**Kick-off: ground trainer for the station arm**

An astronaut training centre needs a full-size hydraulic ground trainer of the space station's seven-axis robotic arm, with its pedestal and one light mock payload. Crews must practise reaching, capturing and berthing before they fly. We build one a year. This is a premium product: uptime and a dependable delivery date count for more than price.

**What crews must recognise**
- Axes in flight order: shoulder roll, yaw and pitch, elbow, wrist pitch, yaw and roll.
- 7,110 mm between the pitch axes of each boom, as in flight.
- The familiar outline, including the fold hinge at mid-boom and the equipment boxes. Nothing may show outside it that a crew wouldn't see in orbit.
- Video from the forearm and from the tool.

**Performance**
- Carry 230 kg at the tool face in any pose, also stretched level.
- Reach at least 14 m from the shoulder pitch axis to the tool face.
- Move the tool at 0.3 m/s or more at full stretch.
- Travel from the parked pose: at least ±160° at shoulder and elbow, ±240° at the wrist.
- Capture a payload's grapple pin that is up to 75 mm off centre.
- Last 300,000 full-load swings, about fifteen years of classes.

**Site**
- Heated indoor hall with a concrete floor. The pedestal may cover 2.6 m square at the floor, and the whole machine may weigh 20 t.
- The first axis lies at least 5.5 m up, so that the booms pass over the station mock-ups.
- The hall supplies oil at 21 MPa and 70 L/min, 24 V at 16 A, and the control computer with its safety relay.
- People work nearby. If pressure or power fails, or someone presses stop, every joint must hold its load.

Processes and suppliers are open. Please come back with a layout, the joint loads and a list of what remains to be tested.

# The design

**An arm that has to carry itself**

In orbit this arm weighs nothing; here its own weight is the main load. I start with link masses. From the elbow outward, stretched level, I have a 241 kg tube centred at 3.65 m, about 140 kg of wrist pitch joint at 7.1 m, 360 kg of wrist and tool at 7.8 m and the 230 kg payload at 8.5 m. That makes 65 kN m, and about 69 with hoses and boxes. The same estimate gives 213 kN m at shoulder pitch and 292 at shoulder roll with the arm out to the side.

A counterweight is the first idea. At 2 m behind the pitch axis it would need 213 / (9.81 x 2) = 10.9 t. On top of a machine of 15 t or more that breaks the 20 t limit, and it would show. Hydraulic cylinders would show too, and one cylinder on a lever can't give ±160°. So every joint gets a rotary drive inside its drum, and the shoulder drums grow to 870 mm across while the wrist drums stay at 400.

**One joint, built seven times**

A pinion on a toothed slewing ring is the simple way to turn a drum. At the 413 mm radius of the shoulder bearing, 292 kN m would put 707 kN on the teeth. I use flanged reducers on the axis instead: four-stage planetary at the shoulder, compound planetary at the elbow, cycloidal at wrist pitch and yaw, strain wave at wrist roll. A piston motor and a spring-applied disc brake stand beside the axis and drive through a 3 to 1 spur stage, which leaves the centre free for oil and cable.

Rated torque is displacement / 2π x ratio x 14 MPa x efficiency. For roll that is 80 / 2π x 2,160 x 14 x 0.81 = 312 kN m.

| Joint | Gravity, estimated | Drive, rated | Brake torque x ratio |
|---|---|---|---|
| Shoulder roll | 292 kN m | 312 | 432 |
| Shoulder yaw, pitch | 220, 213 | 260 | 360 |
| Elbow | 69 | 78 | 106 |
| Wrist pitch, yaw | 5.8, 4.9 | 8.1 | 12.6 |
| Wrist roll | depends on payload | 1.2 | 2.25 |

Wrist roll can hold 230 kg with its centre 0.53 m off the tool axis. The reducers are rated at or above these drive torques at joint speed.

A preloaded double-row roller ring carries each output, so the reducer sees only torque. Its serrated shaft slides into a hub with 2 mm of axial float, and the stack can't push on the bearing. The shoulder reducer is held to its ledge by 40 M20 screws: 40 x 200 kN x 0.12 x 0.384 m = 369 kN m of friction, over the drive's 334 peak. Eight dowels back them up in a collision.

Hoses looped round the joints would need room that the reducers fill. Each joint therefore has a swivel with a slip ring. Wrist roll needs only the slip ring, because the oil ends there. Pressure, pilot, drain, return and one cable run inside from the service panel to the wrist, through a 110 mm conduit in each boom. A manifold on each motor carries the servo valve, load-holding valves, reliefs and brake solenoid.

**Drums, castings and booms**

A welded drum would have its weld toes where saddle meets drum, exactly where each swing peaks. I cast the housings in sand and blend that corner by 30 mm at the shoulder and 40 mm at the elbow. The three shoulder housings are alike, so one pattern makes all three, in ductile iron. Their cores lie 5 mm off centre: the wall is 30 mm under the saddle and 20 opposite. From the elbow outward the housings are A356, since iron would weigh about 2.6 times as much there. The foundry heat treats them.

The upper boom stands on a cast root shoe whose neck narrows to about 340 mm with a 245 mm bore. When the pitch reliefs lift under a back-driven load of about 424 kN m, it sees 424e6 / 2.9e6 = 146 MPa nominal. A356 yields at 190, which leaves little for stress raisers, so the shoe is 42CrMo4, tempered to 550.

The booms are 6061-T6 tube, 406.4 mm across, with walls of 25 and 12. Steel as stiff as the upper tube would need about 7 mm and weigh a tenth less, but a countersunk M16 head is 10 mm deep and must lie flush under the cloth. The tube's end is bored to a 23 mm wall. Through a row of twelve countersunk holes it keeps about 1.97e6 mm³, so 424 kN m gives 215 MPa against a yield of 240. Each root has a 600 mm lap with 60 screws and pumped-in epoxy.

The forearm runs 540 mm beside the upper boom, so the arm folds flat. Each mid-boom collar is 470 mm deep in that direction, which leaves 70 mm between them. The equipment boxes are empty sheet dummies.

**Standing clear of its own pedestal**

The pitch drum hangs 1,410 mm out from the roll joint's post, and its cap reaches 830 mm back. Over a straight post it would swing to 580 mm from the tower axis, inside the 750 mm radius of the adapter drum at that height. So the post steps about 0.7 m toward the arm through mitred 965 mm pipe. The roll axis ends up 6.29 m above the floor.

I allow 400 kN m at the floor. The 16 M36 anchors stand round a 2.1 m square, and a corner one takes 400 x 1.485 / 12.1 = 49 kN. The tower is welded box section. Its head and the pipe bends are separate weldments, stress relieved before their flanges are machined.

**Catching a pin**

Three wire ropes between a fixed and a turning ring close round the payload's headed pin. Three ball screws then draw it in by up to 200 mm. Jaws would need the pin nearly centred; the ropes centre it themselves. The funnel is 208 mm wide and the pin's tip 32, which allows (208 - 32) / 2 = 88 mm of error.

I don't let the ropes carry the load. Three cones seat in the nose and a sprung bolt locks each one. With 230 kg centred 0.5 m ahead, a cone sees about 1,130 N m / 0.24 m = 4.7 kN; a bolt holds 20. A force sensor sits behind the tool.

**Assembly and service**

Bearing, seal and hub go in from the front, then the next link is bolted on from behind through the open drum. The complete drive is built on a bench and slides in from the rear. Taking off a spun cap opens it again. The booms are screwed and bonded, the lines drawn in, flushed and bled, and the covers fitted last.

**Against the brief**

The trainer can't be released before the plugs and the vent on its drums are hidden, the safety controller is fitted, the missing fatigue lives are worked out, the tests in this list are passed and its question is answered.

- Axis order, 7,110 mm spacing, fold hinge, equipment boxes, two cameras: met.
- Nothing foreign outside: missed in details. The drives and lines are inside the arm. Grease nipples would stand 10.5 mm proud of the drums, so plugs close those holes, 1 mm under the surface, and two of them give way to nipples for greasing. But these plugs and the inspection plugs still show. Film in the drum's colour has to hide them; how it holds on the round drums, over the plugs' open sockets, has to be tried, and the model doesn't have it. A rubber vent in the wrist yaw cap shows too; film would shut it, so it has to move out of sight. The shoulder drums are also more than twice as thick as the wrist's. Question to the centre: may they stay this thick, since the drives fill them? If not, slimmer drives have to be worked out, which the model doesn't have.
- 230 kg in any pose: to be load tested. Roll runs at 94% of its rating and the elbow at 88%, so no more mass may go on the booms.
- Reach: met, 14.22 + 1.41 = 15.6 m.
- Speed: met. Pitch could give 2°/s x 15.6 m = 0.54 m/s; the controller caps the tool at 0.37.
- Travel: met by the drives, ±180° and ±270°. There are no hard stops, so the controller ends the travel and keeps the links apart. A separate safety controller in the control cabinet compares the two encoders of each joint. It trips the safety relay if they disagree or fall silent, or if the arm nears a travel end, another link or a place where people work. The hall doesn't supply it, so it has to come with the trainer, and the model doesn't have it. Its stopping distances have to be tested.
- Capture: the funnel takes in 88 mm, but the catch has to be tested. Behind the funnel the pin's head has (164 - 60) / 2 = 52 mm of play, so from 75 mm off it must first slide 23 mm sideways, and the arm or the payload has to give way. The pin can tilt in the ropes until the cones enter, so a payload may only be taken or released while it stands. An interlock in the controller keeps the latches shut while the force sensor feels a payload's weight, and lets neither the arm nor the ball screws lift it while only the ropes hold the pin. This interlock has to be tested.
- 300,000 swings: to be tested. I estimate 500,000 for the shoulder housing, the shortest-lived of the castings and pipe welds that I have worked out. The upper boom's countersunk rows aren't among them: they see up to 213e6 / 1.97e6 = 108 MPa nominal at full stretch. Their fatigue life, and that of the reducers and bearings, must be worked out before release.
- Floor area: met, 2.3 m square. First axis: met, 6.29 m.
- Mass: the budget is 15.1 t. The pieces may add up to about 17 t, still under 20; to be weighed, and the joint loads worked out again from those weights.
- Supply: met, 60 L/min and 13 A, of which the safety controller may take 1. All joints at full speed would ask about 174 L/min, so the controller shares the flow.
- Holding on failure: met by the brake torques above. All seven brakes close together.
- Price: not costed.
- Uptime and delivery date: not shown. The makers of the castings, reducers and swivels still have to give lead times, and a list of spares has to be drawn up.

The level arm sags about 0.3 m at the tool by estimate. The controller corrects that from the force sensor.

design.py (build123d, millimetres) builds the pieces and their assembly, and ends with product, the parts list, where each made piece names the folder of its shop programs. Its other words: bodies: what moves as one, the first standing still; joins: how the copies of a body hold; joints: a tree, each at 0 in the pose drawn; stops: copies that meet at the end of a range; couples: gears, screws, belts and cables; cables: drawn only; order: each copy with the way it comes from, and how far; show: about six seconds of the product at work; stands: false if it is held, hung or bolted down; mounted: what a wall, door or bench holds; slings: cloth or cord fast to two bodies; bends: pressed aside as the other moves; yearly: how many are made in a year; spec: the ratings, loads, sizes and flows of such a product; drives: what moves each axis; tools: tool points with their payload. Part 1 of 5:

FILE: design.py
"""Seven-axis hydraulic ground trainer of the space station arm, with its pedestal and a mock payload."""
from functools import cache
from math import acos, asin, atan2, cos, degrees, hypot, pi, radians, sin, sqrt, tan
from types import SimpleNamespace as Sizes

from build123d import *


# ---------------------------------------------------------------- pose and links
POSE = (180, -42, 227, 105, -62, -96, 126)  # J1 to J7: where the next link points, seen from each housing
SPAN = 7110  # between the pitch axes of either boom
BOOM_D = 406.4
SHOE_RISE = 300  # upper boom's axis over the J3 face
HEAD_RISE = 290  # forearm's axis over the J4 face

# ---------------------------------------------------------------- standard sizes
PITCH = {3: 0.5, 4: 0.7, 5: 0.8, 6: 1, 8: 1.25, 10: 1.5, 12: 1.75, 16: 2, 20: 2.5, 24: 3}
CLEAR = {3: 3.4, 5: 5.5, 6: 6.6, 8: 9, 10: 11, 12: 13.5, 16: 17.5, 20: 22, 24: 26, 36: 39}  # ISO 273
HEAD = {3: 5.5, 5: 8.5, 6: 10, 8: 13, 10: 16, 12: 18, 16: 24, 20: 30, 24: 36}  # ISO 4762
SINK = {3: 6, 5: 10, 6: 11, 8: 15, 10: 18, 12: 20, 16: 26, 20: 33}  # counterbores
BUTTON = {5: 9.5, 6: 10.5, 8: 14}  # ISO 7380
KEY = {3: 2.5, 4: 3, 5: 4, 6: 5, 8: 6, 10: 8, 12: 10, 16: 14, 20: 17, 24: 19}
FLAT_HEAD = 2.24  # ISO 10642 head over thread
FLUSH = 0.5  # countersunk heads lie so far under the boom's crown
LEAD = 1  # lead-in chamfer of seats and pilots
FIT = 0.06  # off the diameter of each small pilot
PILOT_PLAY = 0.1  # on the diameter of the large pilots and seats; those of one joint are bored in one set-up, to the measured parts
SPLINE_PLAY = 0.1  # a side, in the spur stage ahead of each reducer
SPLINE_PILOT = 0.6  # a splined bore over the shaft's root
CLINCH = Sizes(m=6, hole=8.7, shank=0.9, d=11, high=4)  # self-clinching nuts in all tapped sheet

# ---------------------------------------------------------------- drive heads: all that stands behind a reducer
LARGE = Sizes(
    name="Large", d=450, centre=15, high=70, pocket=250, deep=48, screw=10, screw_l=80, screw_pcd=384,
    module=2.5, pinion=30, wheel=90, face=30, wheel_spline=(90, 84, 28), pinion_spline=(35, 31, 16),
    wheel_clip=(80, 76.5, 2.5), pinion_clip=(30, 28.6, 1.5),  # DIN 471: shaft, groove, thickness
    way=100, bolt=12, bolt_l=120, flange=20, brake_l=80, motor_d=128, sleeve=60, bore=52, ring=102,
    seal=(85, 10), fill=(30, -110), vent=(35, 95),  # DIN 3760 seal round the sleeve; grease goes in, and comes out
    swivel_d=120, swivel_l=150, ear=80, board_y=140, tube=12, branch_x=(-30, -52), outlet_x=45, outlet_z=34, outlet_t=36,
    row=44, lines=(24, 12, 24, 12, 24))  # pressure DN16, pilot DN6, drain DN16, cable, return DN16
SMALL = Sizes(
    name="Small", d=316, centre=0, high=48, pocket=175, deep=34, screw=8, screw_l=55, screw_pcd=288,
    module=1.5, pinion=35, wheel=105, face=16, wheel_spline=(60, 56, 28), pinion_spline=(20, 17.5, 14),
    wheel_clip=(55, 52, 2), pinion_clip=(17, 16.2, 1),
    way=70, bolt=8, bolt_l=75, flange=12, brake_l=50, motor_d=86, sleeve=40, bore=34, ring=82,
    seal=(62, 8), fill=(25, -75), vent=(28, 62),
    swivel_d=90, swivel_l=100, ear=62, board_y=108, tube=8, branch_x=(-37, -53), outlet_x=35, outlet_z=20, outlet_t=22,
    row=32, lines=(14, 12, 16, 12, 14))  # pressure DN8, pilot DN6, drain DN10, cable, return DN8
CABLE = 3  # its place among the five lines
HOSE_NUT, TUBE_NUT = {12: 17, 14: 19, 16: 22, 24: 32}, {8: 17, 12: 22}  # ISO 8434-1 nuts across flats, by the line's outside diameter
UNION = Sizes(long=24, nut=15, straight=15)  # straight: of a tube behind its nut
for head in (LARGE, SMALL):
    head.offset = head.module * (head.pinion + head.wheel) / 2  # motor beside the axis
    head.stem = head.bore - 2  # the swivel's drilled stem in the centre tube
    head.port_row = 4 * head.row + HOSE_NUT[head.lines[0]] + 4  # width of a row of unions
MOUNT_140 = Sizes(name="Large", pilot=140, pcd=180, side=165)  # ISO 3019-2 flange 140 B4, for M12
MOUNT_125 = Sizes(name="Elbow", pilot=125, pcd=160, side=150)  # ISO 3019-2 flange 125 B4, for M12
MOUNT_80 = Sizes(name="Small", pilot=80, pcd=100, side=108)  # ISO 3019-2 flange 80 B4, for M8
MOUNT_R, MOUNT_SPIGOT = 18, 7
GEAR_Z = 8  # gears over the reducer's back
CASE_SCREWS = (40, 140, 180, 220, 270, 320)  # degrees
CASE_EYES = (60, 200, 295)  # threads for the crane's hook plate, which carries a drive into its drum
CASE_PIN, CASE_PIN_D = 245, 10  # the reducer's clocking pin: degrees, diameter
RING_ROOM, RING_SUNK = 4, 2  # recess under the encoder ring
SEAL_SUNK = 0.3
SLEEVE_SPIGOT, SLEEVE_COLLAR, SLEEVE_SEAT = 20, 5, 30
DOG = Sizes(m=6, long=10, point=4, point_l=3, hole=4.2, angles=(135, 315), z=25)  # ISO 4028: two screws key a swivel to its sleeve
READER = Sizes(gap=0.2, deep=25, wide=35, high=10, screws=28, screw_x=17, lead=4)
POST = Sizes(d=14, high=35, screw=6, ear=8)
NIPPLE = 12  # cable sockets on swivels, motors and valves
PORT_BLOCK = (-64, -18)  # on a swivel's stator, along x: the lines come into its side, the branches leave its back
OUTLET = Sizes(roof=6, wall=5, m=22, pitch=1.5, stud=12, flats=30, nut=8)  # a banjo head on the stem's end, aimed and then locked by its nut
BOARD = Sizes(long=100, wide=60, thick=1.6, holes=(90, 50), hole=3.2, standoff=10, tapped=8, x=-15)
PLUGS = {"bus": (0, -22), "encoder": (-25, -22), "motor encoder": (25, -22), "brake": (9, 23),  # no two on a board are alike
         "sensor a": (-28, 23), "valve": (-9, 23), "sensor b": (29, 23), "motor": (-9, 23), "latch": (-28, 23)}
MANIFOLD = Sizes(
    back=-74, front=44, wide=130, high=78, feed_z=64, upper_z=46, middle_z=30, lower_z=16, pair_x=16, return_x=13, solenoid_x=-48,
    cross_y=9, drain_y=-25, work_y=36, gallery_y=50, way=7, main=8, drain=6, thread=10, tapped=12, drilled=15, past=2)
# ISO 10372-04: P and T lie along the 65 bolt pitch, A and B along the 44.4 pitch, the locating pin G between P and A
VALVE_FACE = Sizes(bolts=(65, 44.4), P=(-11.1, 0), T=(11.1, 0), A=(0, -11.1), B=(0, 11.1), G=(-12.7, -9.9), pin_hole=3.5, pin_deep=4)
INLETS = ((0, MANIFOLD.feed_z), (-MANIFOLD.gallery_y, MANIFOLD.feed_z),  # y and z of pressure, return, drain, pilot
          (MANIFOLD.drain_y, MANIFOLD.middle_z), (MANIFOLD.work_y, MANIFOLD.middle_z))
BRAKE_OUTLET = (MANIFOLD.solenoid_x, MANIFOLD.gallery_y)
BRAKE_PORT = Sizes(x=-30, beside=14, d=32, high=16, z=4)
MOTOR_PORTS = [(MANIFOLD.pair_x, MANIFOLD.work_y), (-MANIFOLD.pair_x, MANIFOLD.work_y), (-46, 0)]  # B, A, case drain
PORT_FACE = Sizes(d=112, long=40, tapped=14)
O_RING = Sizes(bore=9, cord=2, seat=13, deep=1.5)  # squeezed by a quarter
# ISO 6149-1 ports: the cone at each mouth houses the O-ring
PLUG_PORT = Sizes(m=10, pitch=1, cone=11.1, deep=1.6, angle=12, mouth=MANIFOLD.drilled)
LINE_PORT = Sizes(m=14, pitch=1.5, cone=15.8, deep=2.4, angle=15, mouth=MANIFOLD.drilled)
CAVITY = Sizes(m=20, pitch=1.5, cone=21.8, deep=2.4, angle=15, mouth=19.5, lead=0.5, lead_angle=30,
               three_way=((16, 34), (14, 44)), two_way=((14, 30),))  # diameter and depth of each sealing step
FITTING_L, CARTRIDGE_L, GAUGE_L, VALVE_BODY, VALVE_HIGH = 26, 45, 35, 30, 62

# ---------------------------------------------------------------- joints: z = 0 is the output face, the drum lies behind it
SHOULDER = Sizes(
    name="Shoulder", d=870, body=1260, reach=850, foot=560, cap_end=1680, cap_t=3, cap_r=25, cap_screw=6, lip=40, grease=7.5,
    room=820, room_x=5, blend=30, hub=42, hub_d=700, pilot=560, floor=45, seal=(744, 20),
    bore=596, race=722, seat=826, wide=90, ledge_d=728, ledge=50, flange_d=800, flange_pcd=768, flange=35, nose=16,
    inner=Sizes(n=36, m=24, pcd=650, long=170), outer=Sizes(n=24, m=20, pcd=790, long=140, short=70),
    output=540, spline=Sizes(d=500, bore=450, teeth=24, root=11), pins=Sizes(n=8, d=20, long=70),
    stages=((730, 235), (580, 180), (470, 140), (420, 108)), head=LARGE, mount=MOUNT_140, motor_l=215,
    dowel=Sizes(n=12, d=16, long=70), ratio=600, cc=80, flow=57, speed=2, travel=180)
ELBOW = Sizes(
    name="Elbow", d=646, body=470, reach=250, cap_end=895, cap_t=2, cap_r=40, cap_screw=6, lip=24, grease=56.25,
    room=580, room_x=5, blend=40, hub=32, hub_d=460, pilot=360, floor=36, seal=(500, 18),
    bore=380, race=482, seat=584, wide=60, ledge_d=490, ledge=40, flange_d=560, flange_pcd=530, flange=24, nose=16,
    inner=Sizes(n=24, m=16, pcd=420, long=130), outer=Sizes(n=16, m=16, pcd=550, long=100, short=60),
    output=350, spline=Sizes(d=320, bore=280, teeth=18, root=9), pins=Sizes(n=4, d=16, long=55),
    stages=((500, 142), (420, 126)), head=LARGE, mount=MOUNT_125, motor_l=170,
    dowel=Sizes(n=12, d=16, long=55), ratio=320, cc=45, flow=38, speed=3, travel=180)
WRIST = Sizes(
    name="Wrist", d=400, body=602, reach=400, foot=260, cap_end=650, cap_t=2, cap_r=20, cap_screw=5, lip=20, grease=15,
    room=382, room_x=0, blend=0, hub=22, hub_d=305, pilot=240, floor=22, seal=(330, 10),
    bore=256, race=318, seat=376, wide=35, ledge_d=324, ledge=25, flange_d=364, flange_pcd=344, flange=14, nose=12,
    inner=Sizes(n=16, m=10, pcd=280, long=75), outer=Sizes(n=12, m=10, pcd=354, long=60, short=35),
    output=180, spline=Sizes(d=170, bore=146, teeth=14, root=6), pins=Sizes(n=4, d=10, long=35),
    stages=((324, 84), (316, 40)), head=SMALL, mount=MOUNT_80, motor_l=125,
    dowel=Sizes(n=4, d=10, long=35), ratio=105, cc=16, flow=4, speed=4, travel=270)
for joint in (SHOULDER, ELBOW, WRIST):
    joint.face_z = 4 - joint.hub  # the housing's front
    joint.seat_z = -joint.hub - joint.wide  # the bearing's back
    joint.socket = joint.seat + PILOT_PLAY  # the housing's bore for it
    joint.ledge_z = joint.seat_z - joint.ledge  # the reducer's flange
    joint.wall = (joint.d - joint.room) / 2 + joint.room_x  # at its thickest
    joint.lip_d = joint.d - 2 * joint.cap_t - 0.8  # under the cap
    joint.dowel.proud = joint.dowel.long - joint.hub  # into the next link
ROOT = Sizes(**{**vars(SHOULDER), "stages": ((730, 285), (580, 215), (470, 165), (420, 108)), "ratio": 720, "speed": 1.7})  # J1's heavier drive
ROLL = Sizes(**{**vars(WRIST), "stages": ((260, 56), (316, 24)), "ratio": 50, "cc": 5, "flow": 1})  # J7's lighter drive
JOINTS = (ROOT, SHOULDER, SHOULDER, ELBOW, WRIST, WRIST, ROLL)
SEAM = 2  # running gap before each dark ring
RING_SPIGOT = 5
HUB_PILOT, HUB_BOSS = 6, 12
# The large drums' cores lie room_x off centre, so that the wall is thickest under the saddle or neck
# A reducer's output is a serrated shaft, 60 degrees as in DIN 5481, that finds its own depth in the hub
# Its teeth have a slight lead, which takes up their play as the drive is drawn home
SERRATION = Sizes(flank=30, play=0.02, crest=1, core=1, lead=6, float=2)
GREASE = Sizes(m=10, pitch=1, way=4, nipple=5.5, plug=8)  # DIN 71412 nipples, in the drums only while they are greased; a DIN 906 plug is taken out to let the old grease go
PLUG_SUNK = 1  # each plug in a drum lies so far under the surface
BACK_FACE = 3  # depth of the spot face behind the ledge
CAP_SCREWS = 8
YAW_CAP_END = 775
CAP_VENT = Sizes(angle=-25, z=-735, hole=24)  # near the end of the wrist yaw cap
ELBOW_CAP = Sizes(d=490, step=512, r=12)
SADDLE = Sizes(wide=810, root=850, long=740, r=110, wall=30, crown=8)  # wide at its face, and at the drum's axis
TEE = Sizes(d=390, wall=9)
VENTS = Sizes(angle=-42, z=(-215, -470), m=30, pitch=1.5, long=12)  # inspection plugs in the shoulder drums
ELBOW_VENT = (-132, -230)  # and one in the elbow drum: degrees, z
GROOVES = ((-105, 360), (-440, 190))  # fine lines round each shoulder drum: z, degrees; the second ends short of the saddle
GROOVE = Sizes(wide=8, deep=3)

# ---------------------------------------------------------------- booms and their end fittings
BOND, BOND_SLOPE = 0.2, 1 / 2000  # epoxy round each spigot, which tapers a little to its end
LAP_PAST, LAP_RUN_OUT = 5, 31  # each end of a tube is bored round, down to the lap's wall and so far past the spigot; degrees
SPIGOT = Sizes(screws=12, first=60, taper=60, edge=8, glue=5, glue_z=15)  # screws in a row; the bore opens to a thin edge, to ease the bond's end
UPPER = Sizes(wall=25, lap=23, start=800, end=SPAN - 620, screw=16, screw_l=45,
              root=Sizes(long=600, rows=5, bore=314), tip=Sizes(long=400, rows=3, bore=304))
FORE = Sizes(wall=12, lap=10, start=650, end=SPAN - 460, screw=10, screw_l=25,
             root=Sizes(long=600, rows=5, bore=346), tip=Sizes(long=200, rows=2, bore=360))
SHOE_SPIGOT = Sizes(long=UPPER.start, boom=UPPER, spigot=UPPER.root)
ELBOW_NECK = Sizes(d=430, long=SPAN - UPPER.end, straight=370, wall=40, boom=UPPER, spigot=UPPER.tip)
HEAD_NECK = Sizes(d=BOOM_D, long=FORE.start, straight=325, wall=32, boom=FORE, spigot=FORE.root)
WRIST_NECK = Sizes(d=TEE.d, long=SPAN - FORE.end, straight=230, wall=10, boom=FORE, spigot=FORE.tip)
SHOE = Sizes(d=850, rim=28, taper=6, ridge=177, ridge_x=540, ridge_rise=308, tail_ridge=150, tail_rise=235, waist=330, waist_x=410,
             flare=((600, 270), (370, 415), (310, 530)), flare_r=110,  # blends the neck into the side: diameter and x
             wall=26, side=60, throat=230)
TAIL = Sizes(z=195, x=380, recess=250, d=240, t=3, hole=190, n=6, pcd=220, screw=6, tapped=12)  # hand hole and cover in the shoe's tail
FORE_HEAD = Sizes(d=600, long=555, r=22, blend=38, recess=460, sunk=70, hatch=380, screws=8, pcd=420, screw=6, beads=(245, 335), bead=2,
                  wall=20, pockets=Sizes(n=20, d=42, pcd=524), room=536, room_x=-14)  # the core lies off centre, so that the wall is thickest under the neck
HATCH = Sizes(d=450, crown=350, high=34, t=2, r=8)
CONDUIT = Sizes(d=110, wall=2, pitch=20)  # runs from spigot to spigot, so that the lines can be drawn in and renewed
SUPPORT = Sizes(t=10, window=90, windows=6, circle=240, count=4, play=2, glue=0.3)
CLOTH, RUBBER = 2, 6
ROOT_BAND, BAND, STRAP = 310, 80, 40
UPPER.straps, FORE.straps = (1210, 1410, 4380), (5020, 6050, 6580)  # hems round the sleeves
COLLAR = Sizes(start=3410, long=310, wide=500, high=470, t=3, gap=2, play=0.3)
COLLAR_END = COLLAR.start + COLLAR.long
SPLICE = Sizes(long=300, wide=200, t=20, holes=(200, 120), screw=CLINCH.m, r=12)
HINGE_COVER = Sizes(long=280, wide=180, high=130, t=2, hole=16)  # a dummy of the flight boom's hinge, on one side of each collar
PACKS = {"Large": (360, 450, 260), "Medium": (260, 450, 260), "Small": (200, 300, 170)}  # along, across, high
UPPER.packs = (("Medium", 4040, 90), ("Large", 4830, 90), ("Small", 5400, 90))  # place along and round the boom
FORE.packs = (("Large", 2270, 270), ("Medium", 3070, 270))
PACK = Sizes(t=2, base_t=3, lip=36, screw=CLINCH.m, screw_z=22, inset=50, play=0.3)
PACK_SADDLE = Sizes(wide=180, t=20, bore=410, crown=22, screw=8)
WASHER = Sizes(d=16, t=1.6, bore=8.4, eyelet=18)  # lies in the cloth under each saddle, so that the screw clamps metal
PACK_R = PACK_SADDLE.bore / 2 + PACK_SADDLE.crown
CAMERA = Sizes(at=2620, angle=150, feet=170, long=300, wide=110, high=100, foot=3, hole=12, lead=6)
BLISTER = Sizes(at=4620, angle=280, long=370, wide=220, high=50, wall=3)

# ---------------------------------------------------------------- pedestal
FLOOR = Sizes(wide=2300, t=40, window=1100, pitch=525, anchor=36, r=60)
TOWER = Sizes(wide=1900, top=3670, box=300, wall=8, r=20, deck=40, hole=1300)
BRACE = Sizes(box=140, wall=6, r=12, lean=33)
LEG_AT = (TOWER.wide - TOWER.box) / 2
LEG_L = TOWER.top - TOWER.deck - FLOOR.t
BEAM_L = TOWER.wide - 2 * TOWER.box
BAY = LEG_L / 2 - TOWER.box
BRACE_L = BAY / cos(radians(BRACE.lean))
PANEL = Sizes(wide=420, high=400, t=6, lap=100, port=22, pitch=1.5, neck=30, window=48, lower_row=-130, r=10)
SAFETY = Sizes(wide=240, high=100, deep=110, coil=45, coil_l=70, screws=(210, 76), screw=8, tapped=14)  # shut-off and dump block behind the panel
LINE_BAR = Sizes(long=1400, high=80, t=10)
LINE_CLAMP = Sizes(long=260, deep=25, t=20, screws=236, screw=8, squeeze=0.3)  # each half presses so far into the lines
DRUM = Sizes(d=1700, t=16, high=450)
DRUM_FLANGE = Sizes(d=1730, bore=1440, t=60)
BASE_RING = Sizes(d=1660, bore=1440, t=80, n=24, m=24, pcd=1585, long=240)
BASE_SPACER = Sizes(d=1650, t=50)
LUG = Sizes(wide=100, high=100, t=20, r=30, hole=40, hole_z=60, at=800, angles=(225, 45))  # lifting lugs on the upper base ring
ADAPTER = Sizes(d=1500, t=20, high=450, slope=12, lid=80, brim=6, hole=800, pipe_x=-187)
PIPE = Sizes(d=965, wall=40, lean_wall=25, lean=30, first=460, second=325, knee=45, third=270)
BEVEL = Sizes(land=10, angle=30, deep=28)  # the knee is welded from inside, and its lands are then gouged out and welded from outside
LEAN_FLANGE = Sizes(d=1190, bore=880, t=50, n=24, m=24, pcd=1110, long=80)
SLANT_DOWEL = Sizes(n=2, pcd=LEAN_FLANGE.pcd, d=20, long=50)
GUSSET = Sizes(long=100, high=70, t=16, toe=15, n=12)
NECK_FLANGE = Sizes(d=890, bore=520, t=70, proud=10, bevels=(35, 25), seat=890.2, seat_l=40, long=110, dowel_l=100)  # set into the pipe, and welded through from both sides

# ---------------------------------------------------------------- end effector, along z from the J7 face
TOOL = Sizes(d=400, wall=5, start=30, end=843, face=850, screw=8, tapped=22, half=179.5)  # the shell's two halves, in degrees
SHELL_DOWEL = Sizes(d=10, long=20, sunk=0.5, hole=22, pull=6)  # ISO 8735, reamed in through the skins while the three plates are lined up
TOOL_PLATE = TOOL.d - 2 * TOOL.wall
TOOL_CAMERA = Sizes(angle=75, start=40, end=470, wide=70, high=48, r=12, lens=30, foot=9, gland=12, gland_z=200, lead=6)
TOOL_FLANGE = Sizes(d=390, t=25, pcd=220, n=8, m=12, hole=174)
SENSOR = Sizes(d=260, high=60, boss=4, pilot=40, bore=30)
TOOL_BASE = Sizes(z=TOOL_FLANGE.t + SENSOR.high, t=25, board_y=146)
DRIVE_PLATE = Sizes(z=246, t=20, sunk=3.5, lip=24, cable=24, cable_angle=180)
NOSE = Sizes(z=815, bore=164, flare=22, recess=276, sunk=11, bush=(10, 14, 10))  # the open ropes lie in the recess, behind the funnel
BALL_SCREW = Sizes(d=16, lead=5, long=550, journal=12, journal_l=36, nut=28, nut_l=100, flange=48, flange_t=10, pcd=38, screw=5)
SCREW_BEARING = (12, 28, 12)  # 3001
BORE_CLIP = Sizes(groove=29.4, slot=1.3, t=1.2, bore=23, gap=5.4)  # DIN 472 28 x 1.2
SNARE_BEARING = (200, 226, 13)
TOOL_GEARS = Sizes(module=2, wheel=130, screw=30, ring=140, pinion=22, step=5, step_d=17, face=12, hub=8, hub_d=28, bore=12, set_screw=4, set_l=6)
SHAFT_KEY = Sizes(wide=4, long=20, z=19, top=7.5, way=7.8)  # DIN 6885 4 x 4
SHAFT_FLAT = 5  # from a ball screw's axis
SCREW_R = TOOL_GEARS.module * (TOOL_GEARS.wheel + TOOL_GEARS.screw) / 2
SNARE_R = TOOL_GEARS.module * (TOOL_GEARS.ring + TOOL_GEARS.pinion) / 2
GEARMOTOR = Sizes(d=56, long=175, boss=32, pcd=44, screw=5, grip=10, shaft=42)
CARRIAGE = Sizes(z=525, d=380, t=16, bore=164, shoulder=208, step=3, pcd=184, tapped=14, travel=200)
DRAW_STOP = Sizes(d=20, pcd=210, past=3, screw=8, grip=10, tapped=18)  # three posts end the empty stroke just past where a payload seats
LATCH = Sizes(angle=95, start=24, end=84, wide=36, high=30, screw=5, screw_x=76, screws=20, tapped=14,  # x runs from a cone's axis
              tip=13.5, tail=58, tongue=20, t=10, lug_x=40, lug=8, stroke=8, play=0.1, catch=0.8)  # catch: room under the head of a seated cone
SNARE = Sizes(turn=90, closed=220, fixed_t=20, rim=44, rim_d=274, rim_bore=228, ramp=2, lip=218, hook=2, eye_r=126, screw=6)
ROPE = Sizes(d=5, eye=8, eye_d=18, hub=6.5, hub_d=13.5, ferrule=8, ferrule_l=20, over=16, bend=20, weave=6)  # over: along the pin's head, to where it leaves the rim
EYE_SPRING = Sizes(wire=1.2, r=8.1, turns=3.25, pitch=1.3, bend=2.4, z=1.2, foot=4, leaves=-35, arm=8.8, finger=8, free=100, hole=2.5, deep=7)
PIVOT = Sizes(d=10, long=20, m=8, thread=13, head=16, high=7, sunk=5)  # ISO 7379 shoulder screw through each rope's eye
RING_Z = CARRIAGE.t + CARRIAGE.step  # bearing and teeth over the carriage's back
RING_TOP = RING_Z + SNARE_BEARING[2]

# ---------------------------------------------------------------- mock payload, in the tool's frame
GRAPPLE = Sizes(d=400, t=20, pin=28, head=60, head_t=28, rim=13, root=2, bevel=14, collar=60, collar_t=10, flats=50, long=225, m=16, stud=19, relief=13)
PAD = Sizes(long=152, wide=340, t=16, r=12, screws=((55, 0), (-55, 140), (-55, -140)), screw=12, washer=(24, 2.5, 13))  # the plate stands on three washers, so that the weldment can't warp it
CONE = Sizes(hole=40, flare=12, d=39.6, neck=26, land=52, high=80, top=22, pcd=320, screw=10, sunk=19, spigot=20, spigot_l=5, seat=5.5)  # three of them guide and seat the payload, and are latched
CONE_GROOVE = (TOOL.face - NOSE.z - 1, TOOL.face - NOSE.z + LATCH.play + LATCH.t + LATCH.catch)
SKIN = 2
PAD_Z = TOOL.face + GRAPPLE.t + PAD.washer[1]
HOOD_TOP, HOOD_BOTTOM, HOOD_WIDE = PAD_Z + PAD.t + SKIN / 2, 1690, 520
ROOF = ((-1190, 1140), (-600, 1100), (-80, HOOD_TOP), (80, HOOD_TOP), (140, 1060), (550, 1520))
BELLY = ((550, 1523), (430, HOOD_BOTTOM), (-560, HOOD_BOTTOM), (-1180, 1430), (-1190, 1142))
CHEEK = ROOF + BELLY[1:-1]
FIN = ((-1350, 650), (-260, 90), (-230, -50), (170, -30), (160, 90), (-60, 110), (-110, 730), (-510, 760), (-520, 1200), (-690, 1200), (-690, 1060))
WEB = ((-640, 1200), (-640, 680), (-230, 680), (-230, 1200))
FIN_T = 4
RIB_X, RIB = -620, ((262, 1100), (-262, 1100), (-262, 720), (222, 330), (262, 330))  # stays the fin from behind
CAN = Sizes(d=1050, long=850, x=-110, vent=10)
MAST = Sizes(d=100, wall=3)

UP = (Align.CENTER, Align.CENTER, Align.MIN)
FLIP = Rot(180, 0, 0)
THIRDS = [Rot(0, 0, 120 * k) for k in range(3)]
OUTWARD = Plane((0, 0, 0), x_dir=(0, 0, -1), z_dir=(1, 0, 0)).location  # z along a boom that leaves toward +x
INWARD = Plane((0, 0, 0), x_dir=(0, 0, 1), z_dir=(-1, 0, 0)).location  # z along a neck or saddle that points to -x


# ================================================================ patterns
def polar(r, angle):
    return r * cos(radians(angle)), r * sin(radians(angle))


def circle_of(pcd, n, start=0.0, centre=(0, 0)):
    return [(centre[0] + x, centre[1] + y) for x, y in (polar(pcd / 2, start + 360 * k / n) for k in range(n))]


def corners_of(size, centre=(0, 0)):
    return [(centre[0] + a * size[0] / 2, centre[1] + b * size[1] / 2) for a, b in ((1, 1), (-1, 1), (-1, -1), (1, -1))]


def radial(d, angle, z):
    """A place on a cylinder about z: its z points outward, its x along the cylinder."""
    return Rot(0, 0, angle) * Pos(d / 2, 0, z) * Plane((0, 0, 0), x_dir=(0, 0, 1), z_dir=(1, 0, 0)).location


def spots(frame, *points):
    return [(frame * Pos(*point)).position for point in points]


def bolts_of(ring, staggered=False):
    return circle_of(ring.pcd, ring.n, 180 / ring.n * staggered)


def hub_dowels(j):
    return circle_of(j.inner.pcd, j.dowel.n, 180 / j.inner.n)


def ledge_holes(j):
    """A reducer's flange has two holes between each two of the bearing's screws."""
    return [point for k, point in enumerate(circle_of(j.flange_pcd, 3 * j.outer.n)) if k % 3]


def reducer_bolts(j):
    return [point for point in ledge_holes(j) if point not in ledge_dowels(j)]


def ledge_dowels(j):
    return ledge_holes(j)[::2 * j.outer.n // j.pins.n]


def grease_holes(j):
    """Round a main bearing, between its screws: four plugs, two of which give way to nipples for greasing."""
    return [radial(j.d, j.grease + 90 * k, j.seat_z + j.wide / 2) for k in range(4)]


def cap_holes(j):
    return [radial(j.d, 360 * (k + 0.5) / CAP_SCREWS, -j.body - j.lip / 2) for k in range(CAP_SCREWS)]


def spigot_holes(spigot, end, way):
    """Staggered rows round a boom, from its end inward; their screws alone carry the drives' peak moment."""
    pitch = (spigot.long - SPIGOT.taper - 1.25 * SPIGOT.first) // (spigot.rows - 1)
    return [radial(BOOM_D, 360 * (k + row % 2 / 2) / SPIGOT.screws, end + way * (SPIGOT.first + row * pitch)) for row in range(spigot.rows) for k in range(SPIGOT.screws)]


def boom_holes(boom):
    return spigot_holes(boom.root, boom.start, 1) + spigot_holes(boom.tip, boom.end, -1)


def glue_holes(boom):
    """Epoxy is pumped in at one end of each lap until it shows at the other."""
    laps = ((boom.start, boom.start + boom.root.long), (boom.end - boom.tip.long, boom.end))
    return [radial(BOOM_D, angle + side, z) for start, end in laps for angle, z in ((45, start + SPIGOT.glue_z), (135, end - SPIGOT.glue_z)) for side in (0, 180)]


def boom_bores(boom):
    """Diameter and z, from each end of a tube inward: mouth, floor, and the end of the run-out."""
    bore, run_out = BOOM_D - 2 * boom.lap, (boom.wall - boom.lap + LEAD) * tan(radians(LAP_RUN_OUT))
    return [[(bore, mouth), (bore, mouth + way * (long + LAP_PAST)), (BOOM_D - 2 * (boom.wall + LEAD), mouth + way * (long + LAP_PAST + run_out))]
            for mouth, way, long in ((boom.start, 1, boom.root.long), (boom.end, -1, boom.tip.long))]


def conduit_ends(boom):
    return boom.start + boom.root.long, boom.end - boom.tip.long - SUPPORT.play


def saddle_spots(boom):
    """Angle and place of each saddle under the packs and the camera."""
    pairs = [(at, angle, PACKS[kind][0] - 2 * PACK.inset) for kind, at, angle in boom.packs]
    pairs += [(CAMERA.at, CAMERA.angle, CAMERA.feet)] * (boom is FORE)
    return [(angle, at + side * apart / 2) for at, angle, apart in pairs for side in (-1, 1)]


def sleeve_holes(boom, start, end):
    """Angle and place of the holes for the saddles' washers and the camera's grommet."""
    return [(angle, z) for angle, z in saddle_spots(boom) + [(CAMERA.angle, CAMERA.at)] * (boom is FORE) if start < z < end]


def vent_holes(j):
    return [radial(j.d, VENTS.angle, z) for z in VENTS.z] * (j is SHOULDER) + [radial(j.d, *ELBOW_VENT)] * (j is ELBOW)


def branch_of(j):
    """z runs from a drum's axis out along its saddle or neck."""
    return Pos(0, 0, -j.reach) * INWARD


def seat_of(j):
    """The output face that a drum's saddle stands on."""
    return branch_of(j) * Pos(0, 0, j.foot) * FLIP


def back_of(j):
    return j.ledge_z - j.flange - sum(long for _, long in j.stages)


def case_screws(h):
    return [polar(h.screw_pcd / 2, angle) for angle in CASE_SCREWS]


def motor_bolts(mount, x=0):
    return circle_of(mount.pcd, 4, 45, (x, 0))


def reader_screws(h):
    return [(-h.ring / 2 - READER.gap - READER.screw_x, side * READER.screws / 2) for side in (1, -1)]


def swivel_ears(h):
    return circle_of(2 * h.ear, 2, 90)


def brake_port(mount):
    return BRAKE_PORT.x, mount.side / 2 + BRAKE_PORT.beside


def branch_outlets(h):
    """Staggered on a swivel's back, so that a spanner passes between their nuts."""
    return [(h.branch_x[k // 2], y) for k, (y, _) in enumerate(INLETS)]


def rim_places(angles, z, halves=(0, 180)):
    return [radial(TOOL.d, half + angle, z) for half in halves for angle in angles]


def eye_place(r, angle, z, hand):
    """A rope's pivot on its ring: x points along the taut rope, which passes beside the pin."""
    return Rot(0, 0, angle) * Pos(r, 0, z) * Rot(0, 0, 180 - hand * degrees(asin(ROPE_R / r)))


def spring_foot(hand):
    """Where an eye's spring stands in its ring, from the pivot; hand: 1 at a fixed eye, -1 at a turning one."""
    s = EYE_SPRING
    return Rot(0, 0, hand * (s.leaves - 360 * s.turns)) * Pos(s.r, -hand * s.bend)


def spline_outline(spline, play=0.0):
    """Corners of a spline with 30 degree flanks."""
    major, minor, teeth = spline
    mean = (major + minor) / 4
    flank = [(d / 2 + play, pi * mean / (2 * teeth) + (mean - d / 2) * tan(radians(30)) + play) for d in (minor, major)]
    tooth = [(r, -w) for r, w in flank] + flank[::-1]
    return [polar(hypot(r, w), degrees(atan2(w, r)) + 360 * k / teeth) for k in range(teeth) for r, w in tooth]


def manifold_ports():
    """Each screwed port by kind: its place with z outward, its form, its sealing steps, and the drilling that goes on."""
    m, c, side = MANIFOLD, CAVITY, MANIFOLD.wide / 2
    at = lambda origin, way: Plane(origin, z_dir=way).location
    pair, ends = (m.pair_x, -m.pair_x), (VALVE_FACE.P[0] + m.past, m.return_x + m.past, m.solenoid_x + m.past, m.solenoid_x)
    return {
        "fitting": [(at((m.back, y, z), (-1, 0, 0)), LINE_PORT, (), (m.way, x - m.back)) for (y, z), x in zip(INLETS, ends)],
        "brake": [(at((*BRAKE_OUTLET, 0), (0, 0, -1)), LINE_PORT, (), (m.way, m.upper_z + m.past))],
        # Nose to the servo valve's B or A, middle to the motor, mouth to the brake line
        "holding": [(at((x, side, m.upper_z), (0, 1, 0)), c, c.three_way, (m.main, side - y + 2 * m.past)) for x, y in zip(pair, (m.cross_y, -m.cross_y))],
        # Nose to the drain, middle to the pilot supply, mouth to the brake line
        "solenoid": [(at((m.solenoid_x, side, m.middle_z), (0, 1, 0)), c, c.three_way, (m.main, side - m.drain_y + m.past))],
        # Nose to one side of the motor, mouth to the other relief valve
        "relief": [(at((x, -side, m.lower_z), (0, -1, 0)), c, c.two_way, (m.way, side + 1)) for x in pair],
        "sensor": [(at((x, side, m.lower_z), (0, 1, 0)), PLUG_PORT, (), (m.way, side + 1)) for x in pair],
        # The brake line, the way between the relief valves, B, A and T
        "plug": [(at((m.front, m.gallery_y, m.upper_z), (1, 0, 0)), PLUG_PORT, (), (m.main, m.front - m.solenoid_x + m.past)),
                 (at((m.front, -m.gallery_y, m.lower_z), (1, 0, 0)), PLUG_PORT, (), (m.main, m.front + m.pair_x)),
                 (at((m.front, m.cross_y, m.upper_z), (1, 0, 0)), PLUG_PORT, (), (m.way, m.front + m.past)),
                 (at((m.front, -m.cross_y, m.upper_z), (1, 0, 0)), PLUG_PORT, (), (m.way, m.front + m.pair_x + m.past)),
                 (at((m.return_x, -side, m.feed_z), (0, -1, 0)), PLUG_PORT, (), (m.main, side + m.past))]}


# Degrees round each half of the shell: at the base, the drive plate and the nose
SHELL_ROWS = (Sizes(z=TOOL_BASE.z + TOOL_BASE.t / 2, screws=range(15, 180, 15), dowels=(7.5, 37.5, 67.5, 112.5, 142.5, 172.5)),
              *[Sizes(z=z, screws=range(15, 180, 30), dowels=(30, 90, 150)) for z in (DRIVE_PLATE.z + DRIVE_PLATE.t / 2, (NOSE.z + TOOL.end) / 2)])
BALL_SCREWS = circle_of(2 * SCREW_R, 3)
NUT_SCREWS = [p for k, at in enumerate(BALL_SCREWS) for p in circle_of(BALL_SCREW.pcd, 4, 45 + 120 * k, at)]
SNARE_MOTOR = (-SNARE_R, 0)
TOOL_BOARDS = [p for side in (1, -1) for p in corners_of(BOARD.holes, (0, side * TOOL_BASE.board_y))]
FIXED_EYES, TURNING_EYES = circle_of(CARRIAGE.pcd, 3), circle_of(2 * SNARE.eye_r, 3, SNARE.closed)
ROPE_R = (GRAPPLE.pin + ROPE.d) / 2
EYES = {1: eye_place(CARRIAGE.pcd / 2, 0, SNARE.fixed_t, 1), -1: eye_place(SNARE.eye_r, SNARE.closed, SNARE.rim, -1)}
SPRING_FEET = {hand: [tuple((third * eye * spring_foot(hand)).position)[:2] for third in THIRDS] for hand, eye in EYES.items()}
RING_SCREWS = circle_of(CARRIAGE.pcd, 6, 30)
CONES = circle_of(CONE.pcd, 3, 60)
LATCHES = [Pos(x, y, NOSE.z) * Rot(0, 0, degrees(atan2(y, x)) + LATCH.angle) * FLIP for x, y in CONES]
LATCH_SCREWS = [(LATCH.screw_x, side * LATCH.screws / 2) for side in (1, -1)]
DRAW_STOPS = circle_of(DRAW_STOP.pcd, 3, 30)
DRAW_STOP_L = CARRIAGE.z - DRAW_STOP.past - DRIVE_PLATE.z - DRIVE_PLATE.t
TOOL_CAMERA_AT = radial(TOOL.d, TOOL_CAMERA.angle, 0)
TOOL_CAMERA_SCREWS = [(row.z, 0) for row in SHELL_ROWS[:2]]  # in two of the shell's holes
CAP_VENT_AT = radial(WRIST.d, CAP_VENT.angle, CAP_VENT.z)
SLEEVES = {"root": (UPPER, UPPER.start + ROOT_BAND, COLLAR.start - BAND), "upper": (UPPER, COLLAR_END, UPPER.end),
           "fore": (FORE, FORE_HEAD.d / 2 + FORE_HEAD.blend + 2, COLLAR.start), "tip": (FORE, COLLAR_END + BAND, FORE.end)}


# ================================================================ features, used inside BuildPart
def turned(profile, mode=Mode.ADD, at=Location(), rounds=()):
    """Revolves corners (diameter, z) about z; rounds: (number of the corner, radius)."""
    with BuildSketch(Plane.XZ) as section:
        Polygon(*[(d / 2, z) for d, z in profile], align=None)
        for k, r in rounds:
            fillet(section.vertices().sort_by_distance((profile[k][0] / 2, profile[k][1], 0))[0], r)
    revolve(section.sketch.moved(at), Axis.Z.located(at), mode=mode)


def rounds_at(points, d, z0, z1, mode=Mode.ADD, at=Location()):
    with Locations(*[at * Pos(x, y, (z0 + z1) / 2) for x, y in points]):
        Cylinder(d / 2, abs(z1 - z0), mode=mode)


def disc(d, z0, z1, mode=Mode.ADD, at=Location()):
    rounds_at([(0, 0)], d, z0, z1, mode, at)


def holes(points, d, z0, z1, at=Location()):
    rounds_at(points, d, z0, z1, Mode.SUBTRACT, at)


def drilled(places, d, deep):
    """Holes that go in against each place's z."""
    with Locations(*[place * Pos(0, 0, -deep / 2) for place in places]):
        Cylinder(d / 2, deep, mode=Mode.SUBTRACT)


def tapped(places, m, deep):
    drilled(places, m, deep)
    drilled(places, m - PITCH[m], deep + 3 * PITCH[m])


def prism(corners, z0, z1, mode=Mode.ADD):
    with BuildSketch(Plane.XY.offset(z0)) as outline:
        Polygon(*corners, align=None)
    extrude(outline.sketch, z1 - z0, dir=(0, 0, 1), mode=mode)


def hexagon(flats, z0, z1, mode=Mode.ADD):
    prism(circle_of(flats / cos(pi / 6), 6), z0, z1, mode)


def slab(long, wide, r, z0, z1, mode=Mode.ADD):
    with BuildSketch(Plane.XY.offset(z0)) as outline:
        RectangleRounded(long, wide, r)
    extrude(outline.sketch, z1 - z0, mode=mode)


def block(x0, x1, wide, z0, z1, mode=Mode.ADD):
    with Locations(((x0 + x1) / 2, 0, z0)):
        Box(x1 - x0, wide, z1 - z0, align=UP, mode=mode)


def union(flats, at):
    """A hose or tube end with its nut, along the place's z."""
    disc(flats - 4, 0, UNION.long - UNION.nut, at=at)
    with BuildSketch(Plane(at).offset(UNION.long - UNION.nut)) as nut:
        RegularPolygon(flats / 2, 6, major_radius=False)
    extrude(nut.sketch, UNION.nut)


def splined_bore(spline, z0, z1):
    disc(spline[1] + SPLINE_PILOT, z0, z1, Mode.SUBTRACT)
    prism(spline_outline(spline, SPLINE_PLAY), z0, z1, Mode.SUBTRACT)


def serrated(spline, z0, z1, mode=Mode.ADD):
    """A shaft's teeth, or the gaps for them in a hub."""
    s, shaft = SERRATION, mode == Mode.ADD
    foot, apex = spline.bore / 2 - 3, spline.d / 2 - spline.root + (spline.root - s.play * shaft) / sin(radians(s.flank))
    half = (apex - foot) * tan(radians(s.flank))
    with BuildSketch() as tooth:
        Polygon((foot, -half), (apex, 0), (foot, half), align=None)
        fillet(tooth.vertices().sort_by(Axis.X)[-1], spline.root + s.crest * shaft)
    with BuildSketch(Plane.XY.offset(z0)) as teeth, PolarLocations(0, spline.teeth):
        add(tooth.sketch)
    extrude(teeth.sketch, z1 - z0, dir=(0, 0, 1), mode=mode)


def toothed(module, teeth, z0, z1):
    """Involute teeth of 20 degrees, the first on +x, thinned by 0.04 module for backlash."""
    pitch = module * teeth / 2
    base, root, tip = pitch * cos(radians(20)), pitch - 1.25 * module, pitch + module
    involute = lambda r: tan(acos(min(base / r, 1))) - acos(min(base / r, 1))
    half = lambda r: degrees((pi / 2 - 0.04) / teeth + involute(pitch) - involute(r))
    with BuildSketch(Plane.XY.offset(z0)) as outline:
        edges = []
        for k in range(teeth):
            rise, fall, after = ([Vector(*polar(r, 360 * n / teeth + side * half(r))) for r in (root, pitch, tip)] for n, side in ((k, -1), (k, 1), (k + 1, -1)))
            edges += [Edge.make_three_point_arc(*rise), Edge.make_line(rise[2], fall[2]), Edge.make_three_point_arc(*fall[::-1]), Edge.make_line(fall[0], after[0])]
        add(Face(Wire(edges)))
    extrude(outline.sketch, z1 - z0, dir=(0, 0, 1))


def sheet_section(middle, t, plane, radii=None):
    """The section of a sheet whose middle runs through these corners; inside radii are t unless given."""
    points = [Vector(*p) for p in middle]
    ways = [(b - a).normalized() for a, b in zip(points, points[1:])]
    lefts = [Vector(-w.Y, w.X) for w in ways]
    mitres = [lefts[0], *[(a + b) / (1 + a.dot(b)) for a, b in zip(lefts, lefts[1:])], lefts[-1]]
    sides = {s: [p + m * (s * t / 2) for p, m in zip(points, mitres)] for s in (1, -1)}
    with BuildSketch(plane) as section:
        Polygon(*sides[-1], *sides[1][::-1], align=None)
        for k, r in enumerate(radii or [t] * (len(points) - 2), 1):
            inside = 1 if ways[k - 1].cross(ways[k]).Z > 0 else -1
            for s in (inside, -inside):
                fillet(section.vertices().sort_by_distance(sides[s][k])[0], r + t * (s != inside))
    return section.sketch


def channel_line(wide, high, t):
    return ((t / 2 - wide / 2, high), (t / 2 - wide / 2, t / 2), (wide / 2 - t / 2, t / 2), (wide / 2 - t / 2, high))


def pan_flange(size, t):
    """A pan's flange stops short of the bends beside it."""
    return size - 4 * t - 1


def pan(long, wide, high, t):
    """A floor on z = 0 with four flanges folded up."""
    extrude(sheet_section(channel_line(long, high, t), t, Plane.XZ), pan_flange(wide, t) / 2, both=True)
    extrude(sheet_section(channel_line(wide, high, t), t, Plane.YZ), pan_flange(long, t) / 2, both=True)


def mitre_plane(z, angle):
    """Through the axis at z, rising toward +x by the angle."""
    return Plane(Pos(0, 0, z) * Rot(0, -angle, 0))


def mitre(z, angle, keep):
    split(bisect_by=mitre_plane(z, angle), keep=keep)


def strand(d, corners, radii):
    """Wire or rope along straight runs, with a bend at each corner."""
    ways, edges, start = [(b - a).normalized() for a, b in zip(corners, corners[1:])], [], corners[0]
    for corner, before, after, r in zip(corners[1:], ways, ways[1:], radii):
        back = r * tan(radians(before.get_angle(after)) / 2)
        edges += [Edge.make_line(start, corner - before * back), Edge.make_tangent_arc(corner - before * back, before, corner + after * back)]
        start = corner + after * back
    with BuildSketch(Plane(corners[0], z_dir=ways[0])) as section:
        Circle(d / 2)
    sweep(section.sketch, Wire([*edges, Edge.make_line(start, corners[-1])]))


# ================================================================ pedestal
ANCHORS = [(FLOOR.pitch * a, FLOOR.pitch * b) for a in range(-2, 3) for b in range(-2, 3) if 2 in (abs(a), abs(b))]
PANEL_PORTS = [(k * LARGE.row, 0) for k in (-2, 0, 2)]  # pressure, drain, return
PANEL_SOCKETS = [(k * LARGE.row, PANEL.lower_row) for k in (1, -1, -3)]  # supply and data, safety circuit, stop button
LINE_CLAMP_HOLES = [Plane((x, LINE_CLAMP.deep, LINE_CLAMP.t / 2), z_dir=(0, 1, 0)).location for x, _ in circle_of(LINE_CLAMP.screws, 2)]
PIPES = {"lean": (PIPE.lean_wall, 0, -PIPE.lean, PIPE.first - LEAN_FLANGE.t, 0), "knee": (PIPE.wall, LEAN_FLANGE.t, 0, PIPE.second, -PIPE.knee / 2),
         "neck": (PIPE.wall, 0, PIPE.knee / 2, PIPE.third - NECK_FLANGE.proud, 0)}  # wall, start and its mitre, end and its mitre


def make_floor_plate():
    with BuildPart() as plate:
        slab(FLOOR.wide, FLOOR.wide, FLOOR.r, 0, FLOOR.t)
        slab(FLOOR.window, FLOOR.window, FLOOR.r, 0, FLOOR.t, Mode.SUBTRACT)
        holes(ANCHORS, CLEAR[FLOOR.anchor], 0, FLOOR.t)
    return plate.part


def make_box_bar(long):
    """A leg or a beam of the tower."""
    with BuildPart() as bar:
        slab(TOWER.box, TOWER.box, TOWER.r, 0, long)
        slab(TOWER.box - 2 * TOWER.wall, TOWER.box - 2 * TOWER.wall, TOWER.r - TOWER.wall, 0, long, Mode.SUBTRACT)
    return bar.part


def make_brace():
    with BuildPart() as brace:
        slab(BRACE.box, BRACE.box, BRACE.r, -BAY, BAY)
        slab(BRACE.box - 2 * BRACE.wall, BRACE.box - 2 * BRACE.wall, BRACE.r - BRACE.wall, -BAY, BAY, Mode.SUBTRACT)
        mitre(-BRACE_L / 2, BRACE.lean, Keep.TOP)
        mitre(BRACE_L / 2, BRACE.lean, Keep.BOTTOM)
    return brace.part


def make_deck():
    with BuildPart() as deck:
        slab(TOWER.wide, TOWER.wide, TOWER.r, 0, TOWER.deck)
        disc(TOWER.hole, 0, TOWER.deck, Mode.SUBTRACT)
    return deck.part


def make_service_panel():
    with BuildPart() as panel:
        slab(PANEL.wide, PANEL.high, PANEL.r, 0, PANEL.t)
        holes(PANEL_PORTS, PANEL.window, 0, PANEL.t)
        holes(PANEL_SOCKETS, PANEL.port + 0.5, 0, PANEL.t)
        holes(corners_of(SAFETY.screws), CLEAR[SAFETY.screw], 0, PANEL.t)
    return panel.part


def make_line_bar():
    with BuildPart() as bar:
        Box(LINE_BAR.long, LINE_BAR.high, LINE_BAR.t, align=UP)
        holes(circle_of(LINE_CLAMP.screws, 2), LINE_CLAMP.screw, 0, LINE_BAR.t)
    return bar.part


def make_line_clamp():
    """One of two halves that carry the weight of the lines in the tower."""
    c = LINE_CLAMP
    with BuildPart() as half:
        Box(c.long, c.deep, c.t, align=(Align.CENTER, Align.MIN, Align.MIN))
        for k, d in enumerate(LARGE.lines):
            holes([((k - 2) * LARGE.row, -c.squeeze)], d, 0, c.t)
        drilled(LINE_CLAMP_HOLES, CLEAR[c.screw], c.deep)
    return half.part


def make_tube(d, wall, start, end):
    """A plain length of tube, or a rolled shell."""
    with BuildPart() as tube:
        turned([(d - 2 * wall, start), (d, start), (d, end), (d - 2 * wall, end)])
    return tube.part


def make_flange(d, bore, t, bolts, hole):
    with BuildPart() as flange:
        turned([(bore, 0), (d, 0), (d, t), (bore, t)])
        holes(bolts_of(bolts, True), hole, 0, t)
    return flange.part


def make_slant_flange(upper):
    f, sunk = LEAN_FLANGE, SLANT_DOWEL.long / 2
    with BuildPart() as flange:
        add(make_flange(f.d, f.bore, f.t, f, CLEAR[f.m] if upper else f.m))
        holes(bolts_of(SLANT_DOWEL), SLANT_DOWEL.d, *((0, sunk + 1) if upper else (f.t - sunk, f.t)))
    return flange.part

def make_lifting_lug():
    with BuildPart() as lug:
        with BuildSketch() as outline:
            Rectangle(LUG.wide, LUG.high, align=(Align.CENTER, Align.MIN))
            fillet(outline.vertices().group_by(Axis.Y)[-1], LUG.r)
        extrude(amount=LUG.t)
        holes([(0, LUG.hole_z)], LUG.hole, 0, LUG.t)
    return lug.part


def adapter_edge(angle):
    """Height of the adapter drum's sloping edge, which is cut square to the plate."""
    return ADAPTER.high + tan(radians(ADAPTER.slope)) * ((ADAPTER.d - ADAPTER.t) * cos(radians(angle)) - ADAPTER.t) / 2


def make_adapter_drum():
    rims = [Edge.make_spline([Vector(*polar(d / 2, a), adapter_edge(a)) for a in range(5, 365, 10)], periodic=True, parameters=list(range(37)))
            for d in (ADAPTER.d - 4 * ADAPTER.t, ADAPTER.d + 2 * ADAPTER.t)]
    with BuildPart() as drum:
        add(make_tube(ADAPTER.d, ADAPTER.t, 0, adapter_edge(0) + 10))
        add(Solid.extrude(Face.make_surface_from_curves(*rims), (0, 0, ADAPTER.high)), mode=Mode.SUBTRACT)
    return drum.part


def make_adapter_lid():
    with BuildPart() as lid:
        with BuildSketch():
            Ellipse(ADAPTER.d / 2 / cos(radians(ADAPTER.slope)) + ADAPTER.brim, ADAPTER.d / 2 + ADAPTER.brim)
        extrude(amount=ADAPTER.lid)
        holes([(ADAPTER.pipe_x, 0)], ADAPTER.hole, 0, ADAPTER.lid)
    return lid.part


def bevel_radii(angle, deep):
    """Of a weld's bevel, so far under a pipe's mitred end."""
    inset = BEVEL.land + deep / tan(radians(BEVEL.angle))
    return PIPE.d / 2 / cos(radians(angle)) - inset, PIPE.d / 2 - inset


def weld_bevel(z, angle, way):
    sections = []
    for deep in (-1, BEVEL.deep):
        with BuildSketch(mitre_plane(z, angle).offset(way * deep)) as section:
            Ellipse(*bevel_radii(angle, deep))
        sections.append(section.sketch.face())
    loft(sections, ruled=True, mode=Mode.SUBTRACT)


def make_pipe(which):
    wall, start, first, end, last = PIPES[which]
    with BuildPart() as pipe:
        add(make_tube(PIPE.d, wall, start - PIPE.d, end + PIPE.d))
        mitre(start, first, Keep.TOP)
        mitre(end, last, Keep.BOTTOM)
        if which != "lean":
            weld_bevel(start, first, 1)
        if which == "knee":
            weld_bevel(end, last, -1)
        if which == "neck":
            disc(NECK_FLANGE.seat, end - NECK_FLANGE.seat_l, end, Mode.SUBTRACT)
    return pipe.part


def make_gusset():
    g = GUSSET
    with BuildPart() as gusset:  # its heel is clipped to pass the pipe's weld
        prism([(g.toe, 0), (g.long, 0), (g.long, g.toe), (g.toe, g.high), (0, g.high), (0, g.toe)], 0, g.t)
    return gusset.part


def make_neck_flange():
    f, pilot, (upper, lower) = NECK_FLANGE, SHOULDER.pilot - PILOT_PLAY, NECK_FLANGE.bevels
    with BuildPart() as flange:
        turned([(f.bore, -f.t), (f.d - 2 * lower, -f.t), (f.d, lower - f.t), (f.d, -upper), (f.d - 2 * upper, 0), (pilot, 0), (pilot, HUB_PILOT - LEAD),
                (pilot - 2 * LEAD, HUB_PILOT), (f.bore, HUB_PILOT)])
        holes(bolts_of(SHOULDER.inner), CLEAR[SHOULDER.inner.m], -f.t, 0)
        holes(hub_dowels(SHOULDER), SHOULDER.dowel.d, -f.t, 0)
    return flange.part


# ================================================================ cast housings; with stock, a body is as the foundry leaves it
def spigot_d(neck, along=0):
    return BOOM_D - 2 * (neck.boom.lap + BOND + BOND_SLOPE * along)


def spigot_outside(neck, stock):
    """Corners from the shoulder that a tube butts on to the spigot's end."""
    d, end = spigot_d(neck, neck.spigot.long) + 2 * stock, neck.long + neck.spigot.long + stock
    return [(BOOM_D, neck.long + stock), (spigot_d(neck) + 2 * stock, neck.long + stock), (d, end - LEAD), (d - 2 * LEAD, end), (0, end)]


def spigot_inside(neck, past):
    mouth, end = spigot_d(neck) - 2 * SPIGOT.edge, neck.long + neck.spigot.long
    return [(neck.spigot.bore, neck.long - 40), (neck.spigot.bore, end - SPIGOT.taper), (mouth, end), (mouth, end + past), (0, end + past)]


def neck_outside(neck, at, stock):
    turned([(0, 0), (neck.d, 0), (neck.d, neck.straight), (BOOM_D, neck.long - 10), *spigot_outside(neck, stock)], at=at)


def neck_room(neck, at, past):
    turned([(0, 0), (neck.d - 2 * neck.wall, 0), (neck.d - 2 * neck.wall, neck.straight), (BOOM_D - 2 * neck.wall, neck.long - 100), *spigot_inside(neck, past)], at=at)


def saddle_half(z):
    """Half the saddle's width, so far from the drum's axis."""
    return (SADDLE.root - (SADDLE.root - SADDLE.wide) * z / SHOULDER.foot) / 2


def saddle_block(inset, long):
    """The shoulder's saddle. Its flat sides lean out to run into the drum, and its ends are crowned a little to leave the sand."""
    sections = []
    for z in (0, long):
        a, b = SADDLE.long / 2 - inset, saddle_half(z) - inset
        with BuildSketch(Plane(branch_of(SHOULDER)).offset(z)) as outline:
            with BuildLine():
                for s in (1, -1):
                    ThreePointArc((s * a, -s * b), (s * (a + SADDLE.crown), 0), (s * a, s * b))
                    Line((s * a, s * b), (-s * a, s * b))
            make_face()
            fillet(outline.vertices(), SADDLE.r - inset)
        sections.append(outline.sketch.face())
    loft(sections, ruled=True)


def groove(d, z, arc):
    """A V line on a drum, centred on the side away from its saddle."""
    with BuildSketch(Plane.XZ.rotated((0, 0, -arc / 2))) as vee:
        Polygon((d / 2 - GROOVE.deep, z), (d / 2 + GROOVE.deep, z - GROOVE.wide), (d / 2 + GROOVE.deep, z + GROOVE.wide), align=None)
    revolve(vee.sketch, Axis.Z, arc, mode=Mode.SUBTRACT)


def bolted_face(j, at=Location()):
    """What a link has where it stands on a hub: pilot bore, blind dowel holes and tapped bolt circle."""
    turned([(0, 0), (j.pilot + 2 * LEAD, 0), (j.pilot, LEAD), (j.pilot, HUB_PILOT + 2), (0, HUB_PILOT + 2)], Mode.SUBTRACT, at)
    holes(bolts_of(j.inner), j.inner.m, 0, j.floor + 1, at)
    holes(hub_dowels(j), j.dowel.d, 0, j.dowel.proud + 1, at)


@cache
def housing_outside(kind, stock=0):
    j, neck = HOUSINGS[kind]
    front, step, end, lip = j.face_z + stock, -j.body - stock, -j.body - j.lip - stock, j.lip_d + min(2 * stock, j.d - j.lip_d - 0.2)
    past = j.blend * (j is ELBOW)  # the elbow's blend runs out over both ends of its drum
    with BuildPart() as body:
        disc(j.d, front + past, step - past, at=Rot(0, 0, 20))
        if neck:
            neck_outside(neck, branch_of(j), stock)
        elif j is SHOULDER:
            saddle_block(0, j.foot + stock)
        else:
            disc(TEE.d, 0, j.foot + stock, at=branch_of(j))
        if j.blend:
            drum = body.faces().filter_by(GeomType.CYLINDER).sort_by(SortBy.AREA)[-1]
            fillet([edge for edge in drum.edges() if step < edge.center().Z < front and edge.center().X < 0], j.blend)
        if past:
            split(bisect_by=Plane.XY.offset(front), keep=Keep.BOTTOM)
            split(bisect_by=Plane.XY.offset(step), keep=Keep.TOP)
        turned([(0, step), (lip, step), (lip, end + LEAD), (lip - 2 * LEAD, end), (0, end)], at=Rot(0, 0, 20))
        for z, arc in GROOVES * (j is SHOULDER):
            groove(j.d, z, arc)
    return body.part


@cache
def housing_room(kind, stock=0, past=1):
    j, neck = HOUSINGS[kind]
    seat, ledge, spot, behind, end = j.socket - 2 * stock, j.ledge_d - 2 * stock, j.flange_d + 2, j.ledge_z - BACK_FACE, -j.body - j.lip - past
    full = behind - (j.room + 2 * j.room_x - spot)  # where the room has opened out
    mouth = [(seat, j.face_z + past)] if stock else [(seat + 2 * (LEAD + past), j.face_z + past), (seat, j.face_z - LEAD)]
    spot_face = [(ledge, behind)] if stock else [(ledge, j.ledge_z), (spot, j.ledge_z)]
    with BuildPart() as room:
        if neck:
            neck_room(neck, branch_of(j), past)
            disc(j.d - 4, behind - 20, 0, Mode.SUBTRACT)  # the wall runs on round the bearing
        elif j is SHOULDER:
            saddle_block(SADDLE.wall, j.foot - j.floor)
        else:
            disc(TEE.d - 2 * TEE.wall, 0, j.foot - j.floor, at=branch_of(j))
        if not neck:
            disc(j.pilot - 12, 0, j.foot + past, at=branch_of(j))
        turned([(0, j.face_z + past), *mouth, (seat, j.seat_z + stock), (ledge, j.seat_z + stock), *spot_face, (spot, behind), (0, behind)], at=Rot(0, 0, 20))
        for d, x, z in ((spot, 0, behind), (j.room, j.room_x, full)):
            with BuildSketch(Pos(x, 0, z) * Rot(0, 0, 20)):
                Circle(d / 2)
        loft(ruled=True)
        disc(j.room, full, end, at=Pos(j.room_x, 0) * Rot(0, 0, 20))
    return room.part


HOUSINGS = {"shoulder": (SHOULDER, None), "elbow": (ELBOW, ELBOW_NECK), "pitch": (WRIST, WRIST_NECK), "wrist": (WRIST, None)}


def neck_holes(neck, at):
    return [at * place for place in spigot_holes(neck.spigot, neck.long, 1)]
